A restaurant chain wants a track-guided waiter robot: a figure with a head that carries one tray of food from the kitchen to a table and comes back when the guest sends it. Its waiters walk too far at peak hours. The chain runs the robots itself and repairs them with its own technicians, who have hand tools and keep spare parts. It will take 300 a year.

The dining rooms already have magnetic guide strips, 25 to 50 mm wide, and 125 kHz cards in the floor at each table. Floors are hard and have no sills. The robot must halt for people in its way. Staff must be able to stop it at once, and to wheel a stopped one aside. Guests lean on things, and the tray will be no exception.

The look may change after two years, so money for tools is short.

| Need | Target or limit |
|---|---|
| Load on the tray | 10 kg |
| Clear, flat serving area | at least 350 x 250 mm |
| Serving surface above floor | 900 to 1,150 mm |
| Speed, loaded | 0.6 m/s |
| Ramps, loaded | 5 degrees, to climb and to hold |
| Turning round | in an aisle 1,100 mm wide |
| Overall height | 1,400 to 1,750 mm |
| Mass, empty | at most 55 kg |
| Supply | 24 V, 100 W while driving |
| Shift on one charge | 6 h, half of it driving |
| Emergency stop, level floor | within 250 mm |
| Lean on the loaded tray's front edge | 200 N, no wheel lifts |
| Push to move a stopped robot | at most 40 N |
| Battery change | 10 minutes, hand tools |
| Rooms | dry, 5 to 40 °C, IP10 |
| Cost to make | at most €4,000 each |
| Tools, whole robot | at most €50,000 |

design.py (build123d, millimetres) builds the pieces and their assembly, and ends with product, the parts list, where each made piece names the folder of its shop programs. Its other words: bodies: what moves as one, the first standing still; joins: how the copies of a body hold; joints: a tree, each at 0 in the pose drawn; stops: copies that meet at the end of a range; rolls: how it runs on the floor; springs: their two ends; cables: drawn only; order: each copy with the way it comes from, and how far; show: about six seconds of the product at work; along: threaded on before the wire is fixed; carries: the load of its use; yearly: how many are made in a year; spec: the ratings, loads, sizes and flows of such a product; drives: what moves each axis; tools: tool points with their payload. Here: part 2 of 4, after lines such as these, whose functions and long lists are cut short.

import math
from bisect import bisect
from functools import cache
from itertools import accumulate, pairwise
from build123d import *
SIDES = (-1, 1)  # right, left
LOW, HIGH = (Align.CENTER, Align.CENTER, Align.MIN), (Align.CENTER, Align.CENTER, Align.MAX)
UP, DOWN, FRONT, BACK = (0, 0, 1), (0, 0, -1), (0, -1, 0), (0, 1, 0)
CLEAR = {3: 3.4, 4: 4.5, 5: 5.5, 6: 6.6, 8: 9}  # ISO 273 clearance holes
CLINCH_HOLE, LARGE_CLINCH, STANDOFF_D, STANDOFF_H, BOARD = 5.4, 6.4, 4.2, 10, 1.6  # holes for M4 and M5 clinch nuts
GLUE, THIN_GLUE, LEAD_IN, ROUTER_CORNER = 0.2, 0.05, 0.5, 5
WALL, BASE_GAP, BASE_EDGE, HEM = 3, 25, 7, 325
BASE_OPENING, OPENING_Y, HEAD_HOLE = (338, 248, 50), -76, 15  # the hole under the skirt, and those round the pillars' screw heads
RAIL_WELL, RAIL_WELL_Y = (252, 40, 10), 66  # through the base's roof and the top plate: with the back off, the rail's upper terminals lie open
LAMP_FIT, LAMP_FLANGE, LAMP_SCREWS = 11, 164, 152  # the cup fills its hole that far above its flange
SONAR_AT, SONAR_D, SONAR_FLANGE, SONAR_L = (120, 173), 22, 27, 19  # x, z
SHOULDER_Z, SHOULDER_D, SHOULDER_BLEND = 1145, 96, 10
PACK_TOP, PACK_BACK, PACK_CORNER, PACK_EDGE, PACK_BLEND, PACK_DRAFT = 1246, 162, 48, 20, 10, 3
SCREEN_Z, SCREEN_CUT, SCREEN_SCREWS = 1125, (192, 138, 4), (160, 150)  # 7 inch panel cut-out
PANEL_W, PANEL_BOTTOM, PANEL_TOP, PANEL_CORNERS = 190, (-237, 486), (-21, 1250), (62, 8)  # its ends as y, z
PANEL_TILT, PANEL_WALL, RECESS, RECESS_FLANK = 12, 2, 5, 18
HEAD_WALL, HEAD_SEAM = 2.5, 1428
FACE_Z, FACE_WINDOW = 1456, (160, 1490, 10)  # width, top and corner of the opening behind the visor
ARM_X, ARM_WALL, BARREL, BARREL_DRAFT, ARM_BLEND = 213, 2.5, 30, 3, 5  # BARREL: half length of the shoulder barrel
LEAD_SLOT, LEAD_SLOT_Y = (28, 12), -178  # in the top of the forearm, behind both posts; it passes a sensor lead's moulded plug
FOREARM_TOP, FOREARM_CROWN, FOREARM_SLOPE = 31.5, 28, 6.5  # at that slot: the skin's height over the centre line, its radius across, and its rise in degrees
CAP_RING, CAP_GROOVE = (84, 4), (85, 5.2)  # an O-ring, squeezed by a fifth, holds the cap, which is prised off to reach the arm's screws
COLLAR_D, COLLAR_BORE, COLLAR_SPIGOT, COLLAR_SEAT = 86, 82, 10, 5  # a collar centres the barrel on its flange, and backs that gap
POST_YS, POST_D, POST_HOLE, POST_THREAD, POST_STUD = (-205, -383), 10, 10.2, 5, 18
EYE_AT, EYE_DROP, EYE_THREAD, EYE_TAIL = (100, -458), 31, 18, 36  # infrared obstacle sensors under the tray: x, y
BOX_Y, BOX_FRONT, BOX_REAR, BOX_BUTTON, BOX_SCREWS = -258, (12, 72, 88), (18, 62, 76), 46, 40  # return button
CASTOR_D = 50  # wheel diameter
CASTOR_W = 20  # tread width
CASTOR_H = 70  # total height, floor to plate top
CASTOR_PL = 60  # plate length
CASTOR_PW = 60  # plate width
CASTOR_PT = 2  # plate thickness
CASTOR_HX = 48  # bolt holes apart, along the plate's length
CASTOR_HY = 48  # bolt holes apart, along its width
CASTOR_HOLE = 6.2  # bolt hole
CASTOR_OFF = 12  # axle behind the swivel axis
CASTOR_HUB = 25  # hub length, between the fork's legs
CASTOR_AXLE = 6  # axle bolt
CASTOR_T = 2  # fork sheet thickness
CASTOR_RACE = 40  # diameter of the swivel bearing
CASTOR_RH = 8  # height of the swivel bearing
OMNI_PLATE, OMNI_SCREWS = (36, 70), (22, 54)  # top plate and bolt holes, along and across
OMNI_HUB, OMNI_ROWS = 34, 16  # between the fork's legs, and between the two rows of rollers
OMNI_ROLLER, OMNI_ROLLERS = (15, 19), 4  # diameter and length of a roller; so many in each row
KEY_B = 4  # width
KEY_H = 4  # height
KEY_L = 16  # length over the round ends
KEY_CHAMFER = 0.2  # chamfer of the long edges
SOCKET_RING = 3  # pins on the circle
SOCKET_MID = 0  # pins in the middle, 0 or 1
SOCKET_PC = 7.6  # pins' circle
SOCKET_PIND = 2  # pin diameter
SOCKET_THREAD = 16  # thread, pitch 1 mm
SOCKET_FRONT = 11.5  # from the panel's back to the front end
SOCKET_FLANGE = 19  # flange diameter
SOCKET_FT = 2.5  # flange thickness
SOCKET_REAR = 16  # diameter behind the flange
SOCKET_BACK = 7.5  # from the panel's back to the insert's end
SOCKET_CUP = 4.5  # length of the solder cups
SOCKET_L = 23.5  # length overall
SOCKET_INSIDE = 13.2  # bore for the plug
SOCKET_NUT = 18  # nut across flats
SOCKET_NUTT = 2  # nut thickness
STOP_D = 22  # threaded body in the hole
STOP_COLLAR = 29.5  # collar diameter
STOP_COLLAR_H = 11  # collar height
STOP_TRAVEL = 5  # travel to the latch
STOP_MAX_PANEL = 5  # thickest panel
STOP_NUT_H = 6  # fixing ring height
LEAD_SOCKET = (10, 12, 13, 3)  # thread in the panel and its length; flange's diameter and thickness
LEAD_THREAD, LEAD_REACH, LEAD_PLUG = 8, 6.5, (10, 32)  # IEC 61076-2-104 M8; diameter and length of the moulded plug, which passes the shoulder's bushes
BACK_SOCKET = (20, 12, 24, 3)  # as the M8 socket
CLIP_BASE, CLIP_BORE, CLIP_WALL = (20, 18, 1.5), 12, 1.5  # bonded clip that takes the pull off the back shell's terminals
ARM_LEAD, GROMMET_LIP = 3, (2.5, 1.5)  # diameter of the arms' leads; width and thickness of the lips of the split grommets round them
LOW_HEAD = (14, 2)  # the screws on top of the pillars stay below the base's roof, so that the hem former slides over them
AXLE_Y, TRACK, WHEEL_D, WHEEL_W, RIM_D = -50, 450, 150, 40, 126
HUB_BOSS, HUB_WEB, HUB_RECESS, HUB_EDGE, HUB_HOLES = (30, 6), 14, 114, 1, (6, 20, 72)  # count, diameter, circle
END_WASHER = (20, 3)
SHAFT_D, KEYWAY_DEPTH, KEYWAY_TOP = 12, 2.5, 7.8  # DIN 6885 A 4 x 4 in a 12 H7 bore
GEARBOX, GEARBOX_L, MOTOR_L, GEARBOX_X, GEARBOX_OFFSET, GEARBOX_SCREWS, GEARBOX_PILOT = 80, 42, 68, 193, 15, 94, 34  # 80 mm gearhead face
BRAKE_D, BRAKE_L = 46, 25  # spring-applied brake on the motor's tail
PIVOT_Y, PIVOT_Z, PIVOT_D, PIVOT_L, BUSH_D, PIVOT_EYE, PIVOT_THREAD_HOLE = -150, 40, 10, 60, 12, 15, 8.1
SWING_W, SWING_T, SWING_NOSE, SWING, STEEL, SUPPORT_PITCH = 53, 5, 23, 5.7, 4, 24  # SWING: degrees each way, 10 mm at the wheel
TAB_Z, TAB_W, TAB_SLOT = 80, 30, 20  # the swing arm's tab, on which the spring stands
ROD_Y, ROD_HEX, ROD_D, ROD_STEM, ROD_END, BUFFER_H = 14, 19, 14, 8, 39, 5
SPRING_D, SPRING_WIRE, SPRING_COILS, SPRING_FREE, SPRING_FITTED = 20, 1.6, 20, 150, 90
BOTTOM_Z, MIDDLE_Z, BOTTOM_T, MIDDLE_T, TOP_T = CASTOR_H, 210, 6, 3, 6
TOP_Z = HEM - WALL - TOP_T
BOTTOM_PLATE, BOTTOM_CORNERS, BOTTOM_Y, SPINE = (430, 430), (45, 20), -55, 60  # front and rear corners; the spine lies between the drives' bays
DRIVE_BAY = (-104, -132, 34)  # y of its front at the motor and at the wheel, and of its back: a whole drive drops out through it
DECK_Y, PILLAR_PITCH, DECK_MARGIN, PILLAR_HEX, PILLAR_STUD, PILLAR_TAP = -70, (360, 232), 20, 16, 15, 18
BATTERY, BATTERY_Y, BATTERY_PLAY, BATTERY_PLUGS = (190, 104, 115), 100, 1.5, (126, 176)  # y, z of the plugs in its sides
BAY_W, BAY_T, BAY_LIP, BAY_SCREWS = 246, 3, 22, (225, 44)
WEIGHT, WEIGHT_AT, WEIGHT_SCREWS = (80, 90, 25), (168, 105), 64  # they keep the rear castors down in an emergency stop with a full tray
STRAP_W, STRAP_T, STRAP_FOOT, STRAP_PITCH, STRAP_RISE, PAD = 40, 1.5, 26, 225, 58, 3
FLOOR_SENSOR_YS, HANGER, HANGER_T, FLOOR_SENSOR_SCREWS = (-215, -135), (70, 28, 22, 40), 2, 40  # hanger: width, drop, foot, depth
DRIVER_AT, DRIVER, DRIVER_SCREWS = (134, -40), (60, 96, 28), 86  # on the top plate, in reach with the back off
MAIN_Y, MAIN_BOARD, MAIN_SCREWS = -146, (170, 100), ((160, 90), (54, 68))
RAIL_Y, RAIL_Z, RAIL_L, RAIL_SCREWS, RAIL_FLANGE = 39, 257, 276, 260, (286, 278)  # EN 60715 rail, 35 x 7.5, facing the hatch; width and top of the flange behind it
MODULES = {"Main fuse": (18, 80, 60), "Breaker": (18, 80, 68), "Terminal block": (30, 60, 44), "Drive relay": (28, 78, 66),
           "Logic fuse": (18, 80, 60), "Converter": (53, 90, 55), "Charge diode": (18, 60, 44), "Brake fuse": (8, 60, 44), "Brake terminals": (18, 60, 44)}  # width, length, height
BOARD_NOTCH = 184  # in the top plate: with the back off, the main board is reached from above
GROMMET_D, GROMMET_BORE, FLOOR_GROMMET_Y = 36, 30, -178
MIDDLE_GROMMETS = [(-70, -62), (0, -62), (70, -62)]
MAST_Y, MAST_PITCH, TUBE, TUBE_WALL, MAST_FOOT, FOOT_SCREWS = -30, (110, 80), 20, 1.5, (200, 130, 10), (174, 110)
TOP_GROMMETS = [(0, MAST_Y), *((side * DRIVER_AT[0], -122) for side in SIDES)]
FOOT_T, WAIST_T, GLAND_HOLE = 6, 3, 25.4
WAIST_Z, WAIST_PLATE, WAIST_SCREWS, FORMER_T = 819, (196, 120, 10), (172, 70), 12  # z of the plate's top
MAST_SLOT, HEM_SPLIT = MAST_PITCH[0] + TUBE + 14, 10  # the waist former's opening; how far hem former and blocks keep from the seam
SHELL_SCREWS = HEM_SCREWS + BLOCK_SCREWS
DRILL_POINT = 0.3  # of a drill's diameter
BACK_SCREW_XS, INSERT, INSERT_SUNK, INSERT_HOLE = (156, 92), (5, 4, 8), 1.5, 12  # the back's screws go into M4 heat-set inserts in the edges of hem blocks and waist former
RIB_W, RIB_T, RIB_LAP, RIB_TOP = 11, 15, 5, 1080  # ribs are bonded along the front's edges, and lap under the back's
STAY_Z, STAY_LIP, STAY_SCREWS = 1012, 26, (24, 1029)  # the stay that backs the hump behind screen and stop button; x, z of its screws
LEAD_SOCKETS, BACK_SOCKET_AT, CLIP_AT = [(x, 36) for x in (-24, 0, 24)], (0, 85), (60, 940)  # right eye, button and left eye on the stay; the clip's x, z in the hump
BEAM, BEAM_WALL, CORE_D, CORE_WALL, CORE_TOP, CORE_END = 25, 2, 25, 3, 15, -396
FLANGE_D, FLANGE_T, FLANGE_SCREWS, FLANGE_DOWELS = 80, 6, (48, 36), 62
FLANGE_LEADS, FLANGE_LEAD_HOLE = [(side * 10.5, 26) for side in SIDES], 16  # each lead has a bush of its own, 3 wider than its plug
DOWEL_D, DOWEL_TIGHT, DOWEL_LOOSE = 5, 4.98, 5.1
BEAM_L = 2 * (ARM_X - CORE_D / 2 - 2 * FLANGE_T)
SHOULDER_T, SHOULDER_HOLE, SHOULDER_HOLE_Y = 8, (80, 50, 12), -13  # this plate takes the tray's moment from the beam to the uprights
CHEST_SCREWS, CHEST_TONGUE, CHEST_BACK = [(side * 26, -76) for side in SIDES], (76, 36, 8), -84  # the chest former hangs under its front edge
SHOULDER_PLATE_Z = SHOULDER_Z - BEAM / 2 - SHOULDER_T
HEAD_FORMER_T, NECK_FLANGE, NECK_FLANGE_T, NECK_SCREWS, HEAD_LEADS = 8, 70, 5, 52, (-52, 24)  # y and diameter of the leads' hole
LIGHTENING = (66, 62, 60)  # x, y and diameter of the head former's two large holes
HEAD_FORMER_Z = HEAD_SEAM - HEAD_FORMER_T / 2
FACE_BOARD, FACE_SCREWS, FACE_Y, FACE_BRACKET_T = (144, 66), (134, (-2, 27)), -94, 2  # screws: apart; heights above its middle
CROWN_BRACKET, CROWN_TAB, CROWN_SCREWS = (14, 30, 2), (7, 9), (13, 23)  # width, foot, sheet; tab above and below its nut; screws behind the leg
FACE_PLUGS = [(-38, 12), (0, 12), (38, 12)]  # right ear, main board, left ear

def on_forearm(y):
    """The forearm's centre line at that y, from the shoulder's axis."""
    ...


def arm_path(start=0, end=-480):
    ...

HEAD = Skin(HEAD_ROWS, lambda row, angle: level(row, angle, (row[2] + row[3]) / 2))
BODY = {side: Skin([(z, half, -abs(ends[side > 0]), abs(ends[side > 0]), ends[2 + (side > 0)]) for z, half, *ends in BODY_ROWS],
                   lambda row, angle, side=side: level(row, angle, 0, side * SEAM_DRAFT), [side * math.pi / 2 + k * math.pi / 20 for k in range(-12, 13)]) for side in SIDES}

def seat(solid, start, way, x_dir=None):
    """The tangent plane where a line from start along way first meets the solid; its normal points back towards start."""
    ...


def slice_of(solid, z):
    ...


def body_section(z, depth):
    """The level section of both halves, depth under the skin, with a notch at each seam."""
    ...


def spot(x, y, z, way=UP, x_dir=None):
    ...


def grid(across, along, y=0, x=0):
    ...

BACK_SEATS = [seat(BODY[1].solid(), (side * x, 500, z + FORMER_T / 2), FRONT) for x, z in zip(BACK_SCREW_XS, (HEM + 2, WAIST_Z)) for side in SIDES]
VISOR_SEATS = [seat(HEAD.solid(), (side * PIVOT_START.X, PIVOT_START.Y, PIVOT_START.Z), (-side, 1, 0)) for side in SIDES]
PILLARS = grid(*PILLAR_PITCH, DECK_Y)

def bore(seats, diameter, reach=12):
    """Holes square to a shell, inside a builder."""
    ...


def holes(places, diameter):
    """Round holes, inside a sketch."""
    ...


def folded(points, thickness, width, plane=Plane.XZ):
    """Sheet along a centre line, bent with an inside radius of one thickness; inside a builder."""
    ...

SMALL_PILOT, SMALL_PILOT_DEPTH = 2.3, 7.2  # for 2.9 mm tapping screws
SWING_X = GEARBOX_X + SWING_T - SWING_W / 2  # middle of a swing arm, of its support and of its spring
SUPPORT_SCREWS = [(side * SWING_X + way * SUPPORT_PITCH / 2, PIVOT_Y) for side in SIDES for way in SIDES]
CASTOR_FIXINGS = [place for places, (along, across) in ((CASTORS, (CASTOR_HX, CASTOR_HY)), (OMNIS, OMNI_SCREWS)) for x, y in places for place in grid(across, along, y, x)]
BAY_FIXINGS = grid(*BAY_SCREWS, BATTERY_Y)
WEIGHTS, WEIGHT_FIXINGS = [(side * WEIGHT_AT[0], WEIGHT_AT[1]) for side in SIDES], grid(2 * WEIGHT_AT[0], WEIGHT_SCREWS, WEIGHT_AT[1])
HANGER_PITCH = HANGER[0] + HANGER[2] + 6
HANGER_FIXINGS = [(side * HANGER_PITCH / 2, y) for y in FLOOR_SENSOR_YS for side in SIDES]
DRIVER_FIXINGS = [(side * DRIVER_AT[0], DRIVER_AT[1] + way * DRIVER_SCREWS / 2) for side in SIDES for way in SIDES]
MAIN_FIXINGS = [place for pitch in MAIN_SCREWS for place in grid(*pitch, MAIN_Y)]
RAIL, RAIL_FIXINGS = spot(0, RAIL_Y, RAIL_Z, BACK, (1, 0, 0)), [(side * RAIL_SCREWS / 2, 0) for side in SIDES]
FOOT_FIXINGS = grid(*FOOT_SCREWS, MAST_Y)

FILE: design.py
def make_bottom_plate():
    with BuildPart() as plate:
        with BuildSketch() as outline:
            with Locations((0, BOTTOM_Y)):
                Rectangle(*BOTTOM_PLATE)
            for end, radius in zip((0, -1), BOTTOM_CORNERS):
                fillet(outline.vertices().group_by(Axis.Y)[end], radius)
            for inside, front in zip((SPINE / 2, GEARBOX_X - 6), DRIVE_BAY):  # bays for the gear motor and for the wheel
                with Locations([(side * (inside + 100), (front + DRIVE_BAY[2]) / 2) for side in SIDES]):
                    RectangleRounded(200, DRIVE_BAY[2] - front, 8, mode=Mode.SUBTRACT)
            fillet([v for v in outline.vertices() if abs(v.X) > BOTTOM_PLATE[0] / 2 - 1 and abs(v.Y - AXLE_Y) < WHEEL_D * 0.6], 5)
            holes(PILLARS, CLEAR[8])
            holes(CASTOR_FIXINGS + SUPPORT_SCREWS, 6)
            holes(BAY_FIXINGS + HANGER_FIXINGS + WEIGHT_FIXINGS, 5)
            holes([(0, FLOOR_GROMMET_Y)], GROMMET_D)
        extrude(amount=BOTTOM_T)
    return plate.part


def deck():
    with BuildSketch() as outline:
        with Locations((0, DECK_Y)):
            RectangleRounded(*(pitch + 2 * DECK_MARGIN for pitch in PILLAR_PITCH), DECK_MARGIN)
        holes(PILLARS, CLEAR[8])
    return outline.sketch


RAIL_NUTS = [spot(x, RAIL_Y, RAIL_Z - MIDDLE_Z, BACK) for x, _ in RAIL_FIXINGS]


def make_middle_plate():
    """The middle of its rear edge is bent up to carry the rail."""
    (width, top), t, root = RAIL_FLANGE, MIDDLE_T, RAIL_Y - 4 * MIDDLE_T
    with BuildPart() as plate:
        with BuildSketch():
            add(deck())
            with Locations((0, root)):
                Rectangle(width + 2 * t, 100, align=(Align.CENTER, Align.MIN), mode=Mode.SUBTRACT)
            holes([(side * (width + t) / 2, root) for side in SIDES], t)  # round ends of the bend's reliefs
            holes([(side * SWING_X, ROD_Y) for side in SIDES], CLEAR[6])
            holes(MAIN_FIXINGS, STANDOFF_D)
            holes(MIDDLE_GROMMETS, GROMMET_D)
        extrude(amount=t)
        folded([(root, t / 2), (RAIL_Y - t / 2, t / 2), (RAIL_Y - t / 2, top - MIDDLE_Z)], t, width, Plane.YZ)
        bore(RAIL_NUTS, CLINCH_HOLE)
    return plate.part


def make_top_plate():
    with BuildPart() as plate:
        with BuildSketch() as outline:
            add(deck())
            with Locations((0, MAIN_Y - MAIN_BOARD[1] / 2)):
                RectangleRounded(BOARD_NOTCH, 2 * MAIN_BOARD[1], 10, mode=Mode.SUBTRACT)
            with Locations((0, RAIL_WELL_Y)):
                RectangleRounded(*RAIL_WELL, mode=Mode.SUBTRACT)
            for end, width in ((0, BOARD_NOTCH), (-1, RAIL_WELL[0])):
                fillet([v for v in outline.vertices().group_by(Axis.Y)[end] if abs(v.X) < width / 2 + 1], 5)
            holes(FOOT_FIXINGS, 6)
            holes(SHELL_SCREWS, 5)
            holes(DRIVER_FIXINGS, 4)
            holes(TOP_GROMMETS, GROMMET_D)
        extrude(amount=TOP_T)
    return plate.part


LOWER_PILLAR, UPPER_PILLAR = MIDDLE_Z - BOTTOM_Z - BOTTOM_T, TOP_Z - MIDDLE_Z - MIDDLE_T


def hexagon_bar(flats, start, end):
    """Hexagon bar that a spanner holds, with the corners of both ends turned off; inside a builder."""
    face, rise = flats / 2 - LEAD_IN, flats / 4
    with BuildSketch(Plane.XY.offset(start)) as section:
        RegularPolygon(flats / 2, 6, major_radius=False)
    extrude(section.sketch, amount=end - start)
    with BuildSketch(Plane.XZ) as profile:
        Polygon((0, start), (face, start), (face + rise, start + rise), (face + rise, end - rise), (face, end), (0, end), align=None)
    revolve(profile.sketch, Axis.Z, mode=Mode.INTERSECT)


def make_lower_pillar():
    with BuildPart() as pillar:
        hexagon_bar(PILLAR_HEX, 0, LOWER_PILLAR)
        Cylinder(4, LOWER_PILLAR + PILLAR_STUD, align=LOW)
        chamfer(pillar.edges().sort_by(Axis.Z)[-1], 1)
        Cylinder(4, PILLAR_TAP, align=LOW, mode=Mode.SUBTRACT)
    return pillar.part


def make_upper_pillar():
    with BuildPart() as pillar:
        hexagon_bar(PILLAR_HEX, 0, UPPER_PILLAR)
        with Locations((0, 0, 0), (0, 0, UPPER_PILLAR)):
            Cylinder(4, 2 * PILLAR_TAP, mode=Mode.SUBTRACT)
    return pillar.part


GEARBOX_FIXINGS = grid(*[GEARBOX_SCREWS / math.sqrt(2)] * 2, WHEEL_D / 2 + GEARBOX_OFFSET, AXLE_Y)  # y, z


def make_left_swing_arm():
    """A U in plan, about x = 0. The long outer cheek carries the gear motor, and a tab at its tail carries the spring."""
    t, x, reach, middle = SWING_T, (SWING_W - SWING_T) / 2, GEARBOX / 2 + 4, WHEEL_D / 2 + GEARBOX_OFFSET
    nose, eye, front, rear, tail = PIVOT_Y - SWING_NOSE, PIVOT_Y + PIVOT_EYE, AXLE_Y - reach, AXLE_Y + reach, ROD_Y + TAB_W / 2
    under, over, root, relief = PIVOT_Z - PIVOT_EYE, PIVOT_Z + PIVOT_EYE, TAB_Z - 2.5 * t, tail - TAB_W - rear
    with BuildPart() as arm:
        folded([(-x, eye), (-x, nose + t / 2), (x, nose + t / 2), (x, tail)], t, 400, Plane.XY)
        with BuildSketch(Plane.YZ) as cheek:
            Polygon((nose - 1, under), (eye + 15, under), (front, middle - reach), (tail, middle - reach), (tail, root), (rear, root), (rear, middle + reach),
                    (front, middle + reach), (front, over + 26), (eye + 15, over), (nose - 1, over), align=None)
            fillet([v for v in cheek.vertices() if v.X > eye and abs(v.Y - root) > 0.1], 8)
            holes([(rear + relief / 2, root)], relief)
            holes(GEARBOX_FIXINGS, CLEAR[5])
            holes([(AXLE_Y, WHEEL_D / 2)], GEARBOX_PILOT + 0.5)
            holes([(PIVOT_Y, PIVOT_Z)], BUSH_D)
        extrude(amount=SWING_W, both=True, mode=Mode.INTERSECT)
        folded([(x, root), (x, TAB_Z - t / 2), (-TAB_W / 2, TAB_Z - t / 2)], t, TAB_W, Plane.XZ.offset(-ROD_Y))
        with BuildSketch(Plane.XY.offset(TAB_Z)):
            with Locations((0, ROD_Y)):
                SlotOverall(TAB_SLOT, ROD_STEM + 1, rotation=90)
        extrude(amount=-t, mode=Mode.SUBTRACT)
    return arm.part


def make_right_swing_arm():
    with BuildPart() as arm:
        add(mirror(make_left_swing_arm(), Plane.YZ, mode=Mode.PRIVATE))
    return arm.part


def make_pivot_support():
    """z = 0 lies under the bottom plate. The shoulder screw passes the cheek at -x and seats on the cheek at +x."""
    half, eye = PIVOT_L / 2, BOTTOM_Z - PIVOT_Z
    with BuildPart() as support:
        folded([(-half, eye + PIVOT_EYE), (-half, STEEL / 2), (half, STEEL / 2), (half, eye + PIVOT_EYE)], STEEL, 2 * PIVOT_EYE)
        fillet(support.edges().filter_by(Axis.X).group_by(Axis.Z)[-1], PIVOT_EYE - 3)
        for side, diameter in zip(SIDES, (PIVOT_D, PIVOT_THREAD_HOLE)):
            with Locations(spot(side * half, 0, eye, (1, 0, 0))):
                Cylinder(diameter / 2, 2 * STEEL, mode=Mode.SUBTRACT)
        with Locations([(x - SWING_X, 0) for x, _ in SUPPORT_SCREWS[2:]]):
            Hole(CLEAR[6] / 2)
    return support.part


def swung(z, angle):
    """How high a face of the swing arm's tab stands at the rear edge of a buffer."""
    return PIVOT_Z + (z - PIVOT_Z) / math.cos(math.radians(angle)) + (ROD_Y + 0.4 * ROD_D - PIVOT_Y) * math.tan(math.radians(angle))


BUMP_Z, DROOP_Z = round(swung(TAB_Z, SWING), 1), round(swung(TAB_Z - SWING_T, -SWING), 1)
ROD_GUIDE, ROD_L, ROD_THREAD, ROD_TAP = MIDDLE_Z - BUMP_Z - BUFFER_H, MIDDLE_Z - ROD_END, 18, 14
ROD_HEAD = MIDDLE_Z - TAB_Z - SPRING_FITTED


def make_spring_rod():
    """The hexagon at its top is the spring's seat, and takes a spanner."""
    with BuildPart() as rod:
        hexagon_bar(ROD_HEX, -ROD_HEAD, 0)
        Cylinder(ROD_D / 2, ROD_GUIDE, align=HIGH)
        chamfer(rod.edges().sort_by(Axis.Z)[0], LEAD_IN)
        Cylinder(ROD_STEM / 2, ROD_L, align=HIGH)
        chamfer(rod.edges().sort_by(Axis.Z)[0], 1)
        Cylinder(3, ROD_TAP, align=HIGH, mode=Mode.SUBTRACT)
    return rod.part


def ring(outer, inner, height):
    with BuildPart() as piece:
        Cylinder(outer / 2, height, align=LOW)
        Hole(inner / 2)
    return piece.part


def make_spring():
    return ring(SPRING_D, SPRING_D - 2 * SPRING_WIRE, SPRING_FITTED)


def make_buffer():
    return ring(ROD_D, ROD_STEM - 0.2, BUFFER_H)


def make_wheel_hub():
    """z = 0 is its inner face, and +z points out of the robot."""
    count, diameter, circle = HUB_HOLES
    with BuildPart() as hub:
        Cylinder(RIM_D / 2, WHEEL_W, align=LOW)
        chamfer(hub.edges().filter_by(GeomType.CIRCLE), HUB_EDGE)
        Cylinder(HUB_BOSS[0] / 2, HUB_BOSS[1], align=HIGH)
        with Locations((0, 0, HUB_WEB)):
            Cylinder(HUB_RECESS / 2, WHEEL_W, align=LOW, mode=Mode.SUBTRACT)
        Hole(SHAFT_D / 2)
        chamfer(hub.edges().group_by(Axis.Z)[0], LEAD_IN)
        Box(KEYWAY_TOP, KEY_B, 100, align=(Align.MIN, Align.CENTER, Align.CENTER), mode=Mode.SUBTRACT)
        with PolarLocations(circle / 2, count):
            Hole(diameter / 2)
    return hub.part


def make_end_washer():
    return ring(END_WASHER[0], CLEAR[5], END_WASHER[1])


def make_tyre():
    with BuildPart() as tyre:
        Cylinder(WHEEL_D / 2, WHEEL_W)
        fillet(tyre.edges().filter_by(GeomType.CIRCLE), 6)
        Hole(RIM_D / 2)
    return tyre.part


def hat(width, height, foot, depth, t):
    """A hat section on z = 0, inside a builder; width and height are inside."""
    x, z = width / 2 + t / 2, height + t / 2
    folded([(-x - foot, t / 2), (-x, t / 2), (-x, z), (x, z), (x, t / 2), (x + foot, t / 2)], t, depth)


BAY_NUTS = [spot(side * STRAP_PITCH / 2, -BATTERY[1] / 2, BAY_T + STRAP_RISE, BACK) for side in SIDES]


def make_battery_bay():
    """Open towards the hatch: the battery slides in under the lip, and the strap draws it against the front wall."""
    wall, top = -(BATTERY[1] + BAY_T) / 2, 1.5 * BAY_T + BATTERY[2] + BATTERY_PLAY / 2
    with BuildPart() as bay:
        folded([(BATTERY[1] / 2, BAY_T / 2), (wall, BAY_T / 2), (wall, top), (wall + BAY_LIP, top)], BAY_T, BAY_W, Plane.YZ)
        bore([spot(x, y, 0) for x, y in grid(*BAY_SCREWS)], CLEAR[5])
        bore(BAY_NUTS, LARGE_CLINCH)
    return bay.part


def make_battery_strap():
    """z = 0 lies on the bay's front wall."""
    with BuildPart() as strap:
        hat(BATTERY[0] + BATTERY_PLAY, BATTERY[1] + PAD, STRAP_FOOT, STRAP_W, STRAP_T)
        with Locations([(side * STRAP_PITCH / 2, 0) for side in SIDES]):
            Hole(CLEAR[6] / 2)
    return strap.part


def make_battery_pad():
    """Foam of 4 mm, squeezed to 3."""
    with BuildPart() as pad:
        Box(BATTERY[0] - 20, STRAP_W - 6, PAD + 1, align=LOW)
    return pad.part


def make_rear_weight():
    """Sawn from flat bar; one stands over each rear castor."""
    return cased(WEIGHT, 1, [(0, way * WEIGHT_SCREWS / 2) for way in SIDES], CLEAR[5])


def make_sensor_hanger():
    width, drop, foot, depth = HANGER
    with BuildPart() as hanger:
        hat(width, drop - HANGER_T, foot, depth, HANGER_T)
        with BuildSketch():  # slots, to centre the sensor over the strip
            with Locations([(side * HANGER_PITCH / 2, 0) for side in SIDES]):
                SlotOverall(9, CLEAR[5])
            with Locations([(side * FLOOR_SENSOR_SCREWS / 2, 0) for side in SIDES]):
                Circle(CLINCH_HOLE / 2)
            Circle(6)
        extrude(amount=drop, mode=Mode.SUBTRACT)
    return hanger.part


# ---------------------------------------------------------------- mast, MIG welded
UPRIGHT = SHOULDER_PLATE_Z - (HEM - WALL + FOOT_T)
NECK_POST = HEAD_FORMER_Z - NECK_FLANGE_T - SHOULDER_Z - BEAM / 2
LOOM_HOLE = (70, 50, 15)


def square_tube(size, wall, length):
    with BuildPart() as tube:
        with BuildSketch():
            RectangleRounded(size, size, 2 * wall)
            RectangleRounded(size - 2 * wall, size - 2 * wall, wall, mode=Mode.SUBTRACT)
        extrude(amount=length)
    return tube.part


def make_upright():
    return square_tube(TUBE, TUBE_WALL, UPRIGHT)


def make_shoulder_beam():
    return square_tube(BEAM, BEAM_WALL, BEAM_L)


def make_neck_post():
    return square_tube(TUBE, TUBE_WALL, NECK_POST)


def make_mast_foot():
    with BuildPart() as foot:
        with BuildSketch() as outline:
            RectangleRounded(*MAST_FOOT)
            with Locations((0, (MAST_FOOT[1] - LOOM_HOLE[1]) / 2)):  # open to the back, for the loom
                RectangleRounded(LOOM_HOLE[0], MAST_FOOT[1], LOOM_HOLE[2], mode=Mode.SUBTRACT)
            fillet([v for v in outline.vertices().group_by(Axis.Y)[-1] if abs(v.X) < LOOM_HOLE[0] / 2 + 1], 4)
            holes(grid(*FOOT_SCREWS), CLEAR[6])
            holes(grid(*MAST_PITCH), 6)  # vents
        extrude(amount=FOOT_T)
    return foot.part


def make_waist_plate():
    with BuildPart() as plate:
        with BuildSketch():
            RectangleRounded(*WAIST_PLATE)
            holes([(0, 0)], GLAND_HOLE)
            with Locations(grid(*MAST_PITCH)):
                RectangleRounded(TUBE + 0.4, TUBE + 0.4, 2, mode=Mode.SUBTRACT)
            holes(grid(*WAIST_SCREWS), LARGE_CLINCH)
        extrude(amount=WAIST_T)
    return plate.part


def make_shoulder_plate():
    with BuildPart() as plate:
        with BuildSketch():
            RectangleRounded(*(pitch + TUBE + 10 for pitch in MAST_PITCH), 8)
            with Locations((0, SHOULDER_HOLE_Y)):
                RectangleRounded(*SHOULDER_HOLE, mode=Mode.SUBTRACT)
            holes([(x, y - MAST_Y) for x, y in CHEST_SCREWS], 5)
        extrude(amount=SHOULDER_T)
    return plate.part


STAY_FRONT = MAST_Y + (MAST_PITCH[1] - TUBE) / 2


def make_back_stay():
    """A shelf between the rear uprights, with a lip against the hump; z = 0 is its underside."""
    width, lip = MAST_PITCH[0] - TUBE - 0.2, PACK_BACK - WALL - STEEL / 2
    with BuildPart() as stay:
        folded([(STAY_FRONT, STEEL / 2), (lip, STEEL / 2), (lip, STAY_LIP)], STEEL, width, Plane.YZ)
        for places, socket in ((LEAD_SOCKETS, LEAD_SOCKET), ([BACK_SOCKET_AT], BACK_SOCKET)):
            bore([spot(x, y, 0) for x, y in places], socket[0] + 0.4)
        bore([spot(side * STAY_SCREWS[0], lip, STAY_SCREWS[1] - STAY_Z, BACK) for side in SIDES], 4)
    return stay.part


def flange(diameter, screw, dowel):
    """A shoulder flange; the arm's core runs along its -y."""
    with BuildPart() as disc:
        with BuildSketch():
            Circle(diameter / 2)
            holes(grid(*FLANGE_SCREWS), screw)
            holes([(side * FLANGE_DOWELS / 2, 0) for side in SIDES], dowel)
            holes(FLANGE_LEADS, FLANGE_LEAD_HOLE)
            holes([(0, 0)], 8)  # vent
        extrude(amount=FLANGE_T)
    return disc.part


def make_beam_flange():
    """Tapped: the arm's screws are driven from outside, through the opening under the shoulder cap."""
    return flange(FLANGE_D, 6, DOWEL_TIGHT)


def make_arm_flange():
    return flange(COLLAR_D, CLEAR[6], DOWEL_LOOSE)


def make_neck_flange():
    with BuildPart() as plate:
        with BuildSketch():
            RectangleRounded(NECK_FLANGE, NECK_FLANGE, 9)
            holes(grid(NECK_SCREWS, NECK_SCREWS), 5)
            holes([(0, 0)], 8)  # vent
        extrude(amount=NECK_FLANGE_T)
    return plate.part


def make_arm_core():
    path = arm_path(-CORE_TOP, CORE_END)
    with BuildPart() as core:
        with BuildSketch(Plane(path @ 0, (1, 0, 0), path % 0)):
            Circle(CORE_D / 2)
            Circle(CORE_D / 2 - CORE_WALL, mode=Mode.SUBTRACT)
        sweep(path=path)
        with Locations([on_forearm(y) for y in POST_YS]):
            Cylinder(POST_HOLE / 2, 40, mode=Mode.SUBTRACT)
    return core.part


# ---------------------------------------------------------------- formers, which carry the shells
def insert_holes(seats, z):
    """For the inserts of the back half's screws, in a former that lies at z; inside a builder."""
    for plane in seats:
        floor, radius, point = plane.offset(-INSERT_HOLE - WALL), INSERT[0] / 2, DRILL_POINT * INSERT[0]
        drilled = Solid.make_cylinder(radius, INSERT_HOLE + WALL, floor) + Solid.make_cone(0, radius, point, floor.offset(-point))
        add(Pos(0, 0, -z) * drilled, mode=Mode.SUBTRACT)


def hem_ring():
    """What lies between the skirt and the hole under it."""
    with BuildSketch() as outline:
        add(body_section(HEM + FORMER_T, WALL + GLUE))
        with Locations((0, OPENING_Y)):
            RectangleRounded(*BASE_OPENING, mode=Mode.SUBTRACT)
        holes(SHELL_SCREWS, CLEAR[5])
    return outline.sketch


def make_hem_former():
    """A U whose legs pass outside the motor drivers and the mast's foot."""
    with BuildPart() as former:
        with BuildSketch():
            add(hem_ring())
            with Locations((0, -HEM_SPLIT)):
                Rectangle(600, 200, align=(Align.CENTER, Align.MIN), mode=Mode.SUBTRACT)
        extrude(amount=FORMER_T)
    return former.part


def make_left_hem_block():
    """Clamps a rear corner of the base's roof, and takes a screw of the back."""
    with BuildPart() as block:
        with BuildSketch():
            add(hem_ring())
            with Locations((RAIL_WELL[0] / 2, HEM_SPLIT)):
                Rectangle(200, 200, align=(Align.MIN, Align.MIN), mode=Mode.INTERSECT)
        extrude(amount=FORMER_T)
        insert_holes(BACK_SEATS[1:2], HEM)
    return block.part


def make_right_hem_block():
    with BuildPart() as block:
        add(mirror(make_left_hem_block(), Plane.YZ, mode=Mode.PRIVATE))
    return block.part


def behind_panel(z):
    """The body's level section where the panel's recess runs through it."""
    with BuildSketch() as recessed:
        with Locations((0, -200)):
            Rectangle(PANEL_W + 2 * (2 * RECESS + WALL), 300)
        add(slice_of(BODY[-1].solid(RECESS + WALL + GLUE), z), mode=Mode.SUBTRACT)
    with BuildSketch() as outline:
        add(body_section(z, WALL + GLUE))
        add(recessed.sketch, mode=Mode.SUBTRACT)
        holes([tuple(corner)[:2] for corner in outline.vertices().sort_by(Axis.Y)[2:4]], 24)  # clear of the recess's flanks
    return outline.sketch


def make_waist_former():
    with BuildPart() as former:
        with BuildSketch():
            add(behind_panel(WAIST_Z + FORMER_T))
            RectangleRounded(MAST_SLOT, 320, 20, mode=Mode.SUBTRACT)
            holes(grid(*WAIST_SCREWS, MAST_Y), CLEAR[5])
        extrude(amount=FORMER_T)
        insert_holes(BACK_SEATS[2:], WAIST_Z)
    return former.part


def make_chest_former():
    """Ties the top of the front shell to the shoulder plate, by a tongue between the front uprights."""
    with BuildPart() as former:
        with BuildSketch() as outline:
            add(behind_panel(SHOULDER_PLATE_Z))
            with Locations((0, CHEST_BACK)):
                Rectangle(400, 300, align=(Align.CENTER, Align.MIN), mode=Mode.SUBTRACT)
                RectangleRounded(*CHEST_TONGUE)
            fillet([outline.vertices().sort_by_distance((side * CHEST_TONGUE[0] / 2, CHEST_BACK, 0))[0] for side in SIDES], ROUTER_CORNER)
            holes(CHEST_SCREWS, CLEAR[5])
        extrude(amount=FORMER_T)
    return former.part


def seam_rib(low, high):
    """Follows the left seam between those heights; its y is the robot's z, and z = 0 its rear face."""
    edge = [(min(seat(BODY[side].solid(WALL), (500, y, z), (-1, 0, 0)).origin.X for side, y in zip(SIDES, (RIB_LAP - RIB_T, RIB_LAP))) - THIN_GLUE, z)
            for z in (low + (high - low) * k / 24 for k in range(25))]
    with BuildPart() as rib:
        with BuildSketch():
            with BuildLine():
                for inset in (0, RIB_W):
                    Spline([(x - inset, z) for x, z in edge])
                for x, z in (edge[0], edge[-1]):
                    Line((x, z), (x - RIB_W, z))
            make_face()
        extrude(amount=RIB_T, dir=UP)
    return rib.part


def make_skirt_rib():
    return seam_rib(HEM + FORMER_T + 1, WAIST_Z - 1)


def make_chest_rib():
    return seam_rib(WAIST_Z + FORMER_T + 1, RIB_TOP)


FACE_FIXINGS = [(side * 45, FACE_Y + 20) for side in SIDES]
HEAD_DECK = HEAD_FORMER_Z + HEAD_FORMER_T
# A bracket stands inside the crown at each visor screw, with a tab that leans as the crown does there.
CROWN_NUTS = [plane.offset(-HEAD_WALL - 0.4) for plane in VISOR_SEATS]
CROWN_LEAN, CROWN_RISE = round(math.degrees(math.asin(CROWN_NUTS[0].z_dir.Z))), CROWN_NUTS[0].origin.Z - HEAD_DECK
CROWN_TAB_SEAT = spot(0, CROWN_TAB[1] * math.sin(math.radians(CROWN_LEAN)), CROWN_RISE, Vector(FRONT).rotate(Axis.X, -CROWN_LEAN), (1, 0, 0))
CROWN_FEET = [spot(*tuple(plane.origin)[:2], HEAD_DECK, UP, Vector(UP).cross(plane.z_dir)).location * Pos(0, -CROWN_TAB_SEAT.origin.Y) for plane in CROWN_NUTS]
CROWN_FIXINGS = [tuple((foot * Pos(0, y)).position)[:2] for foot in CROWN_FEET for y in CROWN_SCREWS]


def make_head_former():
    """Lies across the seam: the jaw is bonded to it, and it locates the crown."""
    with BuildPart() as former:
        with BuildSketch():
            add(slice_of(HEAD.solid(HEAD_WALL + GLUE), HEAD_SEAM))
            with Locations((0, FACE_Y - 50)):
                Rectangle(300, 100, mode=Mode.SUBTRACT)
            holes(grid(NECK_SCREWS, NECK_SCREWS), CLEAR[5])
            holes([(0, HEAD_LEADS[0])], HEAD_LEADS[1])
            holes([(side * LIGHTENING[0], LIGHTENING[1]) for side in SIDES], LIGHTENING[2])
            holes(FACE_FIXINGS + CROWN_FIXINGS, SMALL_PILOT)
        extrude(amount=HEAD_FORMER_T)
    return former.part


def make_crown_bracket():
    """z = 0 lies on the former, y = 0 on the outside of its leg."""
    width, foot, t = CROWN_BRACKET
    tip, middle = (CROWN_TAB_SEAT.from_local_coords((0, along, -t / 2)) for along in (CROWN_TAB[0], 0))
    knee = middle.Z - (middle.Y - t / 2) / math.tan(math.radians(CROWN_LEAN))
    with BuildPart() as bracket:
        folded([(foot, t / 2), (t / 2, t / 2), (t / 2, knee), (tip.Y, tip.Z)], t, width, Plane.YZ)
        with Locations([(0, y, t) for y in CROWN_SCREWS]):
            Hole(CLEAR[3] / 2, t)
        bore([CROWN_TAB_SEAT], CLINCH_HOLE, 2 * t)
    return bracket.part


FACE_RISE = FACE_Z - HEAD_DECK  # the face's middle above the former
FACE_HOLES = [(side * FACE_SCREWS[0] / 2, z) for z in FACE_SCREWS[1] for side in SIDES]


def make_face_bracket():
    """z = 0 lies on the former, y = 0 on its front."""
    t, height = FACE_BRACKET_T, FACE_RISE + FACE_BOARD[1] / 2 + 2
    with BuildPart() as bracket:
        folded([(28, t / 2), (t / 2, t / 2), (t / 2, height)], t, FACE_BOARD[0] + 6, Plane.YZ)
        with Locations([(x, y - FACE_Y) for x, y in FACE_FIXINGS]):
            Hole(CLEAR[3] / 2)
        with BuildSketch(spot(0, 0, FACE_RISE, FRONT, (1, 0, 0))):
            with Locations(FACE_HOLES):
                Circle(STANDOFF_D / 2)
            with Locations(FACE_PLUGS[1]):  # for the plugs
                RectangleRounded(100, 28, 5)
        extrude(amount=-t, mode=Mode.SUBTRACT)
    return bracket.part


# ---------------------------------------------------------------- circuit boards, bare
def board(size, fixings):
    with BuildPart() as plate:
        with BuildSketch():
            RectangleRounded(*size, 3)
            holes(fixings, 3.2)
        extrude(amount=BOARD)
    return plate.part


def make_main_board():
    return board(MAIN_BOARD, [(x, y - MAIN_Y) for x, y in MAIN_FIXINGS])


def make_face_board():
    return board(FACE_BOARD, FACE_HOLES)


def make_lamp_board():
    with BuildPart() as plate:
        Cylinder(LAMP_FLANGE / 2, BOARD, align=LOW)
        with PolarLocations(LAMP_SCREWS / 2, 3):
            Hole(1.6)
    return plate.part


# ---------------------------------------------------------------- bought parts
def cap_screw(d, length):
    """ISO 4762."""
    with BuildPart() as screw:
        Cylinder({5: 8.5, 6: 10, 8: 13}[d] / 2, d, align=LOW)
        chamfer(screw.edges().sort_by(Axis.Z)[-1], d / 12)
        Cylinder(d / 2, length, align=HIGH)
        with BuildSketch(Plane.XY.offset(d)):
            RegularPolygon({5: 4, 6: 5, 8: 6}[d] / 2, 6, major_radius=False)
        extrude(amount=-0.55 * d, mode=Mode.SUBTRACT)
    return screw.part


def button_screw(d, length):
    """ISO 7380."""
    head, height = 0.95 * d if d < 6 else 0.875 * d, 0.55 * d
    with BuildPart() as screw:
        with BuildSketch(Plane.XZ):
            with BuildLine():
                Polyline((0.4 * d, height), (0, height), (0, -length), (d / 2, -length), (d / 2, 0), (head, 0), (head, 0.08 * d))
                RadiusArc((0.4 * d, height), (head, 0.08 * d), d)
            make_face()
        revolve(axis=Axis.Z)
        with BuildSketch(Plane.XY.offset(height)):
            RegularPolygon({3: 2, 4: 2.5, 5: 3, 6: 4, 8: 5}[d] / 2, 6, major_radius=False)
        extrude(amount=-0.33 * d, mode=Mode.SUBTRACT)
    return screw.part


def low_screw(d, length):
    """With an extra-low head."""
    with BuildPart() as screw:
        Cylinder(LOW_HEAD[0] / 2, LOW_HEAD[1], align=LOW)
        chamfer(screw.edges().sort_by(Axis.Z)[-1], LEAD_IN)
        Cylinder(d / 2, length, align=HIGH)
        with BuildSketch(Plane.XY.offset(LOW_HEAD[1])):
            RegularPolygon(d / 4, 6, major_radius=False)
        extrude(amount=-0.4 * d, mode=Mode.SUBTRACT)
    return screw.part


def tapping_screw(d, length):
    with BuildPart() as screw:
        Cylinder(0.95 * d, 0.83 * d, align=LOW)
        fillet(screw.edges().sort_by(Axis.Z)[-1], 0.35 * d)
        Cylinder(d / 2, length - 0.8 * d, align=HIGH)
        with Locations((0, 0, -length)):
            Cone(0.1 * d, d / 2, 0.8 * d, align=LOW)
        with Locations((0, 0, 0.83 * d)):
            for turn in (0, 90):
                Box(d, 0.2 * d, 0.4 * d, rotation=(0, 0, turn), align=HIGH, mode=Mode.SUBTRACT)
    return screw.part


def nut(d, flats, height, collar=0):
    """A hexagon nut; collar: the height of a nylon insert."""
    with BuildPart() as piece:
        with BuildSketch():
            RegularPolygon(flats / 2, 6, major_radius=False)
        extrude(amount=height)
        Cylinder(0.47 * flats, height + collar, align=LOW)
        Hole(d / 2)
    return piece.part

def make_dome_nut():
    with BuildPart() as piece:
        add(nut(POST_THREAD, 8, 4))
        Cylinder(3.8, 10.5, align=LOW)
        fillet(piece.edges().sort_by(Axis.Z)[-1], 3.6)
        Cylinder(POST_THREAD / 2, 8, align=LOW, mode=Mode.SUBTRACT)
    return piece.part


def make_bonding_nut():
    """An M4 nut on a base that is glued to a shell."""
    with BuildPart() as piece:
        Cylinder(9, 1.2, align=LOW)
        Hole(CLEAR[4] / 2)
        add(Pos(0, 0, 1.2) * nut(4, 7, 4))
    return piece.part


def stepped(steps, hole=0):
    """A round part from steps of diameter, from z, to z."""
    with BuildPart() as piece:
        for diameter, start, end in steps:
            with Locations((0, 0, start)):
                Cylinder(diameter / 2, end - start, align=LOW)
        if hole:
            Hole(hole / 2)
    return piece.part


def make_cap_ring():
    with BuildPart() as o_ring:
        Torus(sum(CAP_RING) / 2, CAP_RING[1] / 2)
    return o_ring.part


def make_lead_socket():
    """z = 0 lies on the stay."""
    barrel, tail, rim, face = LEAD_SOCKET
    with BuildPart() as socket:
        add(stepped([(barrel, -tail, 0), (rim, 0, face)]))
        with Locations((0, 0, face)):
            Cylinder(LEAD_THREAD / 2, LEAD_REACH + 1, align=HIGH, mode=Mode.SUBTRACT)
    return socket.part


def make_back_socket():
    barrel, tail, rim, face = BACK_SOCKET
    return stepped([(barrel, -tail, face + LEAD_REACH), (rim, 0, face)])


def cable_plug(size, thread_d, male):
    """z = 0 is the face of its ring, and the lead leaves at the top."""
    diameter, length = size
    with BuildPart() as body:
        add(stepped([(diameter, 0, length / 4), (0.9 * diameter, 0, 0.75 * length), (0.65 * diameter, 0, length)]))
        if male:
            Cylinder(thread_d / 2, LEAD_REACH, align=HIGH)
        else:
            Cylinder(thread_d / 2, LEAD_REACH + 1, align=LOW, mode=Mode.SUBTRACT)
    return body.part


def clip_rise(bundle):
    return CLIP_BASE[2] + bundle / 2 + 1


def cable_clip(bundle):
    """The leads run along x."""
    with BuildPart() as clip:
        with BuildSketch(Plane.YZ):
            with Locations((0, clip_rise(bundle))):
                Circle(bundle / 2 + CLIP_WALL)
                Circle(bundle / 2, mode=Mode.SUBTRACT)
                Rectangle(CLIP_WALL, CLIP_BORE, align=(Align.CENTER, Align.MIN), mode=Mode.SUBTRACT)
        extrude(amount=CLIP_BASE[0] / 4, both=True)
        add(cased(CLIP_BASE, 2))
    return clip.part


def grommet(panel):
    return stepped([(GROMMET_D + 6, -2, 0), (GROMMET_D, 0, panel), (GROMMET_D + 6, panel, panel + 2)], GROMMET_BORE)


def make_arm_grommet():
    """Oval, and slit from its hole to one end; drawn as it bends over the forearm, with z = 0 on the skin."""
    (length, width), (lip, t) = LEAD_SLOT, GROMMET_LIP
    with BuildPart() as bung:
        for grow, low, high in ((lip, 0, t), (0, -ARM_WALL - t / 2, t / 2), (lip / 2, -ARM_WALL - t, -ARM_WALL)):
            with BuildPart():
                with BuildSketch(Plane.XZ):
                    with Locations((0, -FOREARM_CROWN)):
                        Circle(FOREARM_CROWN + high)
                        Circle(FOREARM_CROWN + low, mode=Mode.SUBTRACT)
                extrude(amount=length, both=True)
                with BuildSketch():
                    SlotOverall(length + 2 * grow, width + 2 * grow, rotation=90)
                extrude(amount=width, both=True, mode=Mode.INTERSECT)
        Hole(ARM_LEAD / 2)
        Box(0.2, length, length, align=(Align.CENTER, Align.MIN, Align.CENTER), mode=Mode.SUBTRACT)
    return bung.part


def make_pivot_screw():
    """ISO 7379 shoulder screw."""
    with BuildPart() as screw:
        add(stepped([(16, 0, 7), (PIVOT_D - 0.04, -PIVOT_L, 0), (8, -PIVOT_L - 13, -PIVOT_L)]))
        with BuildSketch(Plane.XY.offset(7)):
            RegularPolygon(2.5, 6, major_radius=False)
        extrude(amount=-4, mode=Mode.SUBTRACT)
    return screw.part


SHAFT_SHOULDER = TRACK / 2 - WHEEL_W / 2 - HUB_BOSS[1] - GEARBOX_X
SHAFT_END = SHAFT_SHOULDER + HUB_BOSS[1] + HUB_WEB - 1
KEYWAY = spot(SHAFT_D / 2 - KEYWAY_DEPTH, 0, SHAFT_SHOULDER + 1.5 + KEY_L / 2, (1, 0, 0), UP)
GEARBOX_HOLES = [(z - WHEEL_D / 2, y - AXLE_Y) for y, z in GEARBOX_FIXINGS]


def make_gear_motor_case():
    """The face is z = 0, the shaft lies on the z axis, and +x is up."""
    with BuildPart() as case:
        with BuildSketch(Pos(GEARBOX_OFFSET, 0)):
            RectangleRounded(GEARBOX, GEARBOX, 6)
        extrude(amount=-GEARBOX_L - 10)
        with Locations((GEARBOX_OFFSET, 0, -GEARBOX_L)):
            Cylinder(GEARBOX / 2 - 2, MOTOR_L, align=HIGH)
        chamfer(case.edges().sort_by(Axis.Z)[0], 3)
        Cylinder(GEARBOX_PILOT / 2, 3, align=LOW)
        with Locations((0, 0, 3)):
            Cylinder(7.55, 33, align=HIGH, mode=Mode.SUBTRACT)
        with Locations((0, 0, -12)):
            Cylinder(13.05, 8.1, mode=Mode.SUBTRACT)
        with Locations(GEARBOX_HOLES):
            Cylinder(2.5, 12, align=HIGH, mode=Mode.SUBTRACT)
    return case.part


def make_motor_brake():
    """z = 0 lies on the motor's tail."""
    with BuildPart() as brake:
        Cylinder(BRAKE_D / 2, BRAKE_L, align=HIGH)
        chamfer(brake.edges().sort_by(Axis.Z)[0], 2)
    return brake.part


def make_gear_motor_shaft():
    with BuildPart() as shaft:
        add(stepped([(15, -29, SHAFT_SHOULDER), (26, -16, -8), (SHAFT_D - 0.02, 0, SHAFT_END)]))
        chamfer(shaft.edges().sort_by(Axis.Z)[-1], LEAD_IN)
        with BuildSketch(KEYWAY):
            SlotOverall(KEY_L, KEY_B)
        extrude(amount=KEY_H, mode=Mode.SUBTRACT)
        with Locations((0, 0, SHAFT_END)):
            Cylinder(2.5, 12, align=HIGH, mode=Mode.SUBTRACT)
    return shaft.part


def cased(size, corner, fixings=(), hole=0):
    """A unit in a box that stands on z = 0."""
    with BuildPart() as unit:
        with BuildSketch():
            RectangleRounded(*size[:2], corner)
            if fixings:
                holes(fixings, hole)
        extrude(amount=size[2])
    return unit.part


def make_battery():
    with BuildPart() as battery:
        Box(*BATTERY, align=LOW)
        fillet(battery.edges(), 4)
    return battery.part


def make_motor_driver():
    width, length, height = DRIVER
    with BuildPart() as driver:
        add(cased((width, length, 3), 3, [(0, way * DRIVER_SCREWS / 2) for way in SIDES], CLEAR[4]))
        Box(width, length - 22, height, align=LOW)
        with Locations([(x, 0, height) for x in range(-21, 22, 7)]):  # fins
            Box(4, length, 8, align=HIGH, mode=Mode.SUBTRACT)
    return driver.part


def make_rail():
    with BuildPart() as rail:
        Box(RAIL_L, 27, 7.5, align=LOW)
        with Locations((0, 0, 7.5)):
            Box(RAIL_L, 35, 1, align=HIGH)
            Box(RAIL_L, 25, 6.5, align=HIGH, mode=Mode.SUBTRACT)
        with Locations(RAIL_FIXINGS):
            Hole(CLEAR[4] / 2)
    return rail.part


def rail_module(name):
    """z = 0 is the underside of the rail that it clips on."""
    width, length, height = MODULES[name]
    with BuildPart() as module:
        with Locations((0, 0, 4)):
            Box(width, length, 0.7 * height, align=LOW)
            Box(width, 45, height, align=LOW)
            Box(width, 29, 3, align=LOW, mode=Mode.SUBTRACT)
        with Locations((0, 0, 7.5)):
            Box(width, 35, 1, align=HIGH, mode=Mode.SUBTRACT)
    return module.part


def make_screen():
    """z = 0 lies on the shell."""
    with BuildPart() as screen:
        add(cased((SCREEN_CUT[0] + 14, SCREEN_CUT[1] + 24, 7), 6))
        with Locations((0, 0, 7)):
            Box(155, 87, 1, align=HIGH, mode=Mode.SUBTRACT)
        add(Pos(0, 0, -28) * cased((SCREEN_CUT[0] - 1, SCREEN_CUT[1] - 1, 28), 4))
        with GridLocations(*SCREEN_SCREWS, 2, 2):
            Cylinder(1.5, 6, align=LOW, mode=Mode.SUBTRACT)
    return screen.part


def make_button_box():
    """z = 0 is its top; the button faces -x."""
    with BuildPart() as box:
        with Locations((0, 0, -BOX_FRONT[2] / 2)):
            with Locations((-BOX_REAR[0] / 2, 0, 0)):
                Box(*BOX_FRONT, align=(Align.MAX, Align.CENTER, Align.CENTER))
            fillet(box.edges().filter_by(Axis.X), 5)
        Box(*BOX_REAR, align=HIGH)
        with Locations([spot(BOX_REAR[0] / 2, way * BOX_SCREWS / 2, -BOX_FRONT[2] / 2, (1, 0, 0)) for way in SIDES]):
            Cylinder(1.5, 8, align=HIGH, mode=Mode.SUBTRACT)
    return box.part


def make_box_button():
    with BuildPart() as button:
        Cylinder(BOX_BUTTON / 2, 2, align=LOW)
        fillet(button.edges().sort_by(Axis.Z)[-1], 1.5)
    return button.part


def make_led():
    with BuildPart() as led:
        add(stepped([(5.8, 0, 1), (5, 1, 8.6)]))
        fillet(led.edges().sort_by(Axis.Z)[-1], 2.4)
        Box(3, 0.5, 4, align=HIGH)
    return led.part


def make_eye():
    """M18 barrel with an M8 connector behind; it looks along +z."""
    with BuildPart() as eye:
        add(stepped([(EYE_THREAD, -30, 9), (16.5, -EYE_TAIL, 12), (LEAD_THREAD, -EYE_TAIL - LEAD_REACH, 0)]))
        with Locations([(side * 3.6, 0, 12) for side in SIDES]):  # sender and receiver
            Cylinder(3, 1, align=HIGH, mode=Mode.SUBTRACT)
    return eye.part


def make_sonar():
    with BuildPart() as sonar:
        add(stepped([(SONAR_D, -SONAR_L, 0), (SONAR_FLANGE, 0, 1.5)]))
        chamfer(sonar.edges().sort_by(Axis.Z)[-1], 0.8)
        with Locations((0, 0, 1.5)):  # the seam round the membrane
            add(Pos(0, 0, -0.5) * ring(17, 15.5, 1), mode=Mode.SUBTRACT)
    return sonar.part


def make_castor_plate():
    with BuildPart() as plate:
        with Locations((0, 0, -CASTOR_PT / 2)):
            Box(CASTOR_PL, CASTOR_PW, CASTOR_PT)
        fillet(plate.edges().filter_by(Axis.Z), 2.5 * CASTOR_PT)
        with GridLocations(CASTOR_HX, CASTOR_HY, 2, 2):
            Hole(CASTOR_HOLE / 2)
        with Locations((0, 0, -CASTOR_PT)):  # upper ball race
            Cone(0.36 * CASTOR_RACE, 0.46 * CASTOR_RACE, 0.45 * CASTOR_RH, rotation=(180, 0, 0), align=(Align.CENTER, Align.CENTER, Align.MIN))
        floor = CASTOR_PT + CASTOR_RH + CASTOR_T
        with Locations((0, 0, -floor / 2 - 0.2)):  # king pin, riveted under the fork
            Cylinder(CASTOR_AXLE / 2 + 1, floor + 0.4 - CASTOR_PT)
        with Locations((0, 0, -floor - 0.2)):
            Cone(0.8 * CASTOR_AXLE + 1, 0.6 * CASTOR_AXLE, 0.3 * CASTOR_AXLE, rotation=(180, 0, 0), align=(Align.CENTER, Align.CENTER, Align.MIN))
        Cylinder(0.8 * CASTOR_AXLE, CASTOR_PT, mode=Mode.SUBTRACT)  # the pin's head lies sunk in the plate
    return plate.part


def make_castor_fork():
    top, axle = -CASTOR_PT - CASTOR_RH, CASTOR_D / 2 - CASTOR_H
    with BuildPart() as fork:
        with BuildSketch(Plane.YZ):  # bent sheet: a crown and two legs
            with Locations((0, top - CASTOR_H)):
                RectangleRounded(CASTOR_HUB + 2 * CASTOR_T, 2 * CASTOR_H, 2.5 * CASTOR_T)
                RectangleRounded(CASTOR_HUB, 2 * CASTOR_H - 2 * CASTOR_T, 1.5 * CASTOR_T, mode=Mode.SUBTRACT)
        extrude(amount=2 * CASTOR_D, both=True)
        with BuildSketch(Plane.XZ):  # outline from the side
            with Locations((-CASTOR_OFF, axle)):
                Circle(1.3 * CASTOR_AXLE)
            with Locations((0, top - CASTOR_RH / 2)):
                Rectangle(CASTOR_RACE, CASTOR_RH)
            make_hull()
        extrude(amount=CASTOR_D, both=True, mode=Mode.INTERSECT)
        with Locations((0, 0, top)):  # lower ball race
            Cone(CASTOR_RACE / 2, 0.46 * CASTOR_RACE, 0.5 * CASTOR_RH, align=(Align.CENTER, Align.CENTER, Align.MIN))
        with Locations((0, 0, top)):
            Cylinder(CASTOR_AXLE / 2 + 1.1, 3 * CASTOR_RH, mode=Mode.SUBTRACT)
        with Locations(Location((-CASTOR_OFF, 0, axle), (90, 0, 0))):
            Cylinder(CASTOR_AXLE / 2, CASTOR_HUB + 2 * CASTOR_T + 1.6 * CASTOR_AXLE)
        for side in (-1, 1):  # bolt head and nut
            with BuildSketch(Plane((-CASTOR_OFF, side * (CASTOR_HUB / 2 + CASTOR_T), axle), (1, 0, 0), (0, side, 0))):
                RegularPolygon(0.8 * CASTOR_AXLE, 6, major_radius=False)
            extrude(amount=0.65 * CASTOR_AXLE)
    return fork.part


def make_castor_wheel():
    with BuildPart() as wheel:
        with Locations(Location((-CASTOR_OFF, 0, CASTOR_D / 2 - CASTOR_H), (90, 0, 0))):
            Cylinder(CASTOR_D / 2, CASTOR_W)
        fillet(wheel.edges().filter_by(GeomType.CIRCLE), 0.16 * CASTOR_W)
        for side in (-1, 1):
            with Locations(Location((-CASTOR_OFF, side * CASTOR_W / 2, CASTOR_D / 2 - CASTOR_H), (90, 0, 0))):
                Cylinder(0.38 * CASTOR_D, 0.06 * CASTOR_W, mode=Mode.SUBTRACT)  # the rim lies in from the tread
                Cylinder(0.33 * CASTOR_D, 0.6 * CASTOR_W, mode=Mode.SUBTRACT)
        with Locations(Location((-CASTOR_OFF, 0, CASTOR_D / 2 - CASTOR_H), (90, 0, 0))):
            Cylinder(0.9 * CASTOR_AXLE + 2, CASTOR_HUB - 0.4)
            Cylinder(CASTOR_AXLE / 2 + 0.1, 2 * CASTOR_HUB, mode=Mode.SUBTRACT)
    return wheel.part


OMNI_AXLE = spot(0, 0, CASTOR_D / 2 - CASTOR_H, BACK, (1, 0, 0))


def make_omni_fork():
    with BuildPart() as fork:
        with BuildSketch(Plane.XZ):  # the legs, from the side
            with Locations((0, OMNI_AXLE.origin.Z)):
                Circle(1.3 * CASTOR_AXLE)
            Rectangle(OMNI_PLATE[0] - 2 * CASTOR_T, CASTOR_RH, align=(Align.CENTER, Align.MAX))
            make_hull()
        extrude(amount=OMNI_HUB / 2 + CASTOR_T, both=True)
        Box(CASTOR_D, OMNI_HUB, 2 * CASTOR_H, mode=Mode.SUBTRACT)
        add(Pos(0, 0, -CASTOR_PT) * cased((*OMNI_PLATE, CASTOR_PT), 2.5 * CASTOR_PT, grid(*OMNI_SCREWS), CASTOR_HOLE))
        with Locations(OMNI_AXLE):
            Cylinder(CASTOR_AXLE / 2, OMNI_HUB + 2 * CASTOR_T)
        for side in SIDES:  # bolt head and nut
            with BuildSketch(OMNI_AXLE.offset(side * (OMNI_HUB / 2 + CASTOR_T))):
                RegularPolygon(0.8 * CASTOR_AXLE, 6, major_radius=False, rotation=30)
            extrude(amount=side * 0.65 * CASTOR_AXLE)
    return fork.part


def make_omni_wheel():
    """Each row of barrel rollers fills the other's gaps. The rollers turn on their pins inside the unit, and are drawn in one with it"""
    (diameter, length), tread = OMNI_ROLLER, CASTOR_D / 2
    pins, end = tread - diameter / 2, math.sqrt(tread ** 2 - length ** 2 / 4)
    with BuildPart() as roller:
        with BuildSketch():
            with BuildLine():
                ThreePointArc((end, -length / 2), (tread, 0), (end, length / 2))
                Polyline((end, length / 2), (pins, length / 2), (pins, -length / 2), (end, -length / 2))
            make_face()
        revolve(axis=Axis((pins, 0, 0), BACK))
    with BuildPart() as wheel:
        Cylinder(0.9 * CASTOR_AXLE + 2, OMNI_HUB - 0.4)
        for row, side in enumerate(SIDES):
            with Locations((0, 0, side * OMNI_ROWS / 2)):
                Cylinder(tread - 3, diameter / 2)
                with PolarLocations(0, OMNI_ROLLERS, row * 180 / OMNI_ROLLERS):
                    add(roller.part)
        Hole(CASTOR_AXLE / 2 + 0.1)
    return wheel.part


def make_key():
    with BuildPart() as key:
        with BuildSketch():
            SlotOverall(KEY_L, KEY_B)
        extrude(amount=KEY_H)
        chamfer(key.faces().sort_by(Axis.Z)[0].edges() + key.faces().sort_by(Axis.Z)[-1].edges(), KEY_CHAMFER)
    return key.part


def make_socket_shell():
    with BuildPart() as shell:
        with BuildSketch(Plane.XY.offset(-SOCKET_BACK)):
            Circle(SOCKET_REAR / 2)
        extrude(amount=SOCKET_BACK)
        with BuildSketch(Plane.XY.offset(-SOCKET_FT)):
            Circle(SOCKET_FLANGE / 2)
        extrude(amount=SOCKET_FT)
        with BuildSketch():
            Circle(SOCKET_THREAD / 2)
        extrude(amount=SOCKET_FRONT)
        chamfer(shell.faces().sort_by(Axis.Z)[-1].edges(), 0.4)
        Cylinder(SOCKET_INSIDE / 2, 3 * SOCKET_L, mode=Mode.SUBTRACT)
        with Locations((0, SOCKET_INSIDE / 2, 0)):  # the slot for the plug's key
            Box(2.2, 1.2, SOCKET_FRONT + 1, align=(Align.CENTER, Align.CENTER, Align.MIN), mode=Mode.SUBTRACT)
    return shell.part


def make_socket_insert():
    with BuildPart() as insert:
        with Locations((0, 0, -SOCKET_BACK)):
            Cylinder(SOCKET_INSIDE / 2 + 0.02, SOCKET_BACK + 1, align=(Align.CENTER, Align.CENTER, Align.MIN))
        with PolarLocations(SOCKET_PC / 2, SOCKET_RING, start_angle=90 + 180 / SOCKET_RING):
            Cylinder(SOCKET_PIND / 2 + 0.03, 3 * SOCKET_L, mode=Mode.SUBTRACT)
        if SOCKET_MID:
            Cylinder(SOCKET_PIND / 2 + 0.03, 3 * SOCKET_L, mode=Mode.SUBTRACT)
    return insert.part


def make_socket_pins():
    with BuildPart() as pins:
        with BuildSketch(Plane.XY.offset(-SOCKET_BACK - SOCKET_CUP)) as ends:
            with PolarLocations(SOCKET_PC / 2, SOCKET_RING, start_angle=90 + 180 / SOCKET_RING):
                Circle(SOCKET_PIND / 2)
            if SOCKET_MID:
                Circle(SOCKET_PIND / 2)
        extrude(amount=SOCKET_L - 2)
        chamfer(pins.faces().group_by(Axis.Z)[-1].edges(), 0.2 * SOCKET_PIND)
        with BuildSketch(Plane.XY.offset(-SOCKET_BACK - SOCKET_CUP)):  # hollow ends for the solder
            with PolarLocations(SOCKET_PC / 2, SOCKET_RING, start_angle=90 + 180 / SOCKET_RING):
                Circle(0.32 * SOCKET_PIND)
            if SOCKET_MID:
                Circle(0.32 * SOCKET_PIND)
        extrude(amount=SOCKET_CUP - 0.5, mode=Mode.SUBTRACT)
    return pins.part


def make_socket_nut():
    with BuildPart() as nut:
        with BuildSketch(Plane.XY.offset(2)):
            RegularPolygon(SOCKET_NUT / 2, 6, major_radius=False)
            Circle(SOCKET_THREAD / 2 + 0.04, mode=Mode.SUBTRACT)
        extrude(amount=SOCKET_NUTT)
    return nut.part


def make_stop_body():
    with BuildPart() as body:
        Cylinder(STOP_COLLAR / 2, STOP_COLLAR_H, align=(Align.CENTER, Align.CENTER, Align.MIN))
        fillet(body.edges().group_by(Axis.Z)[-1], 1.2)
        Cylinder(STOP_D / 2, STOP_MAX_PANEL + STOP_NUT_H + 2, rotation=(180, 0, 0), align=(Align.CENTER, Align.CENTER, Align.MIN))
        with Locations((0, 0, STOP_COLLAR_H)):
            Cylinder(0.41 * STOP_D + 0.15, 2 * STOP_TRAVEL + 2, mode=Mode.SUBTRACT)  # the head's stem slides here
    return body.part
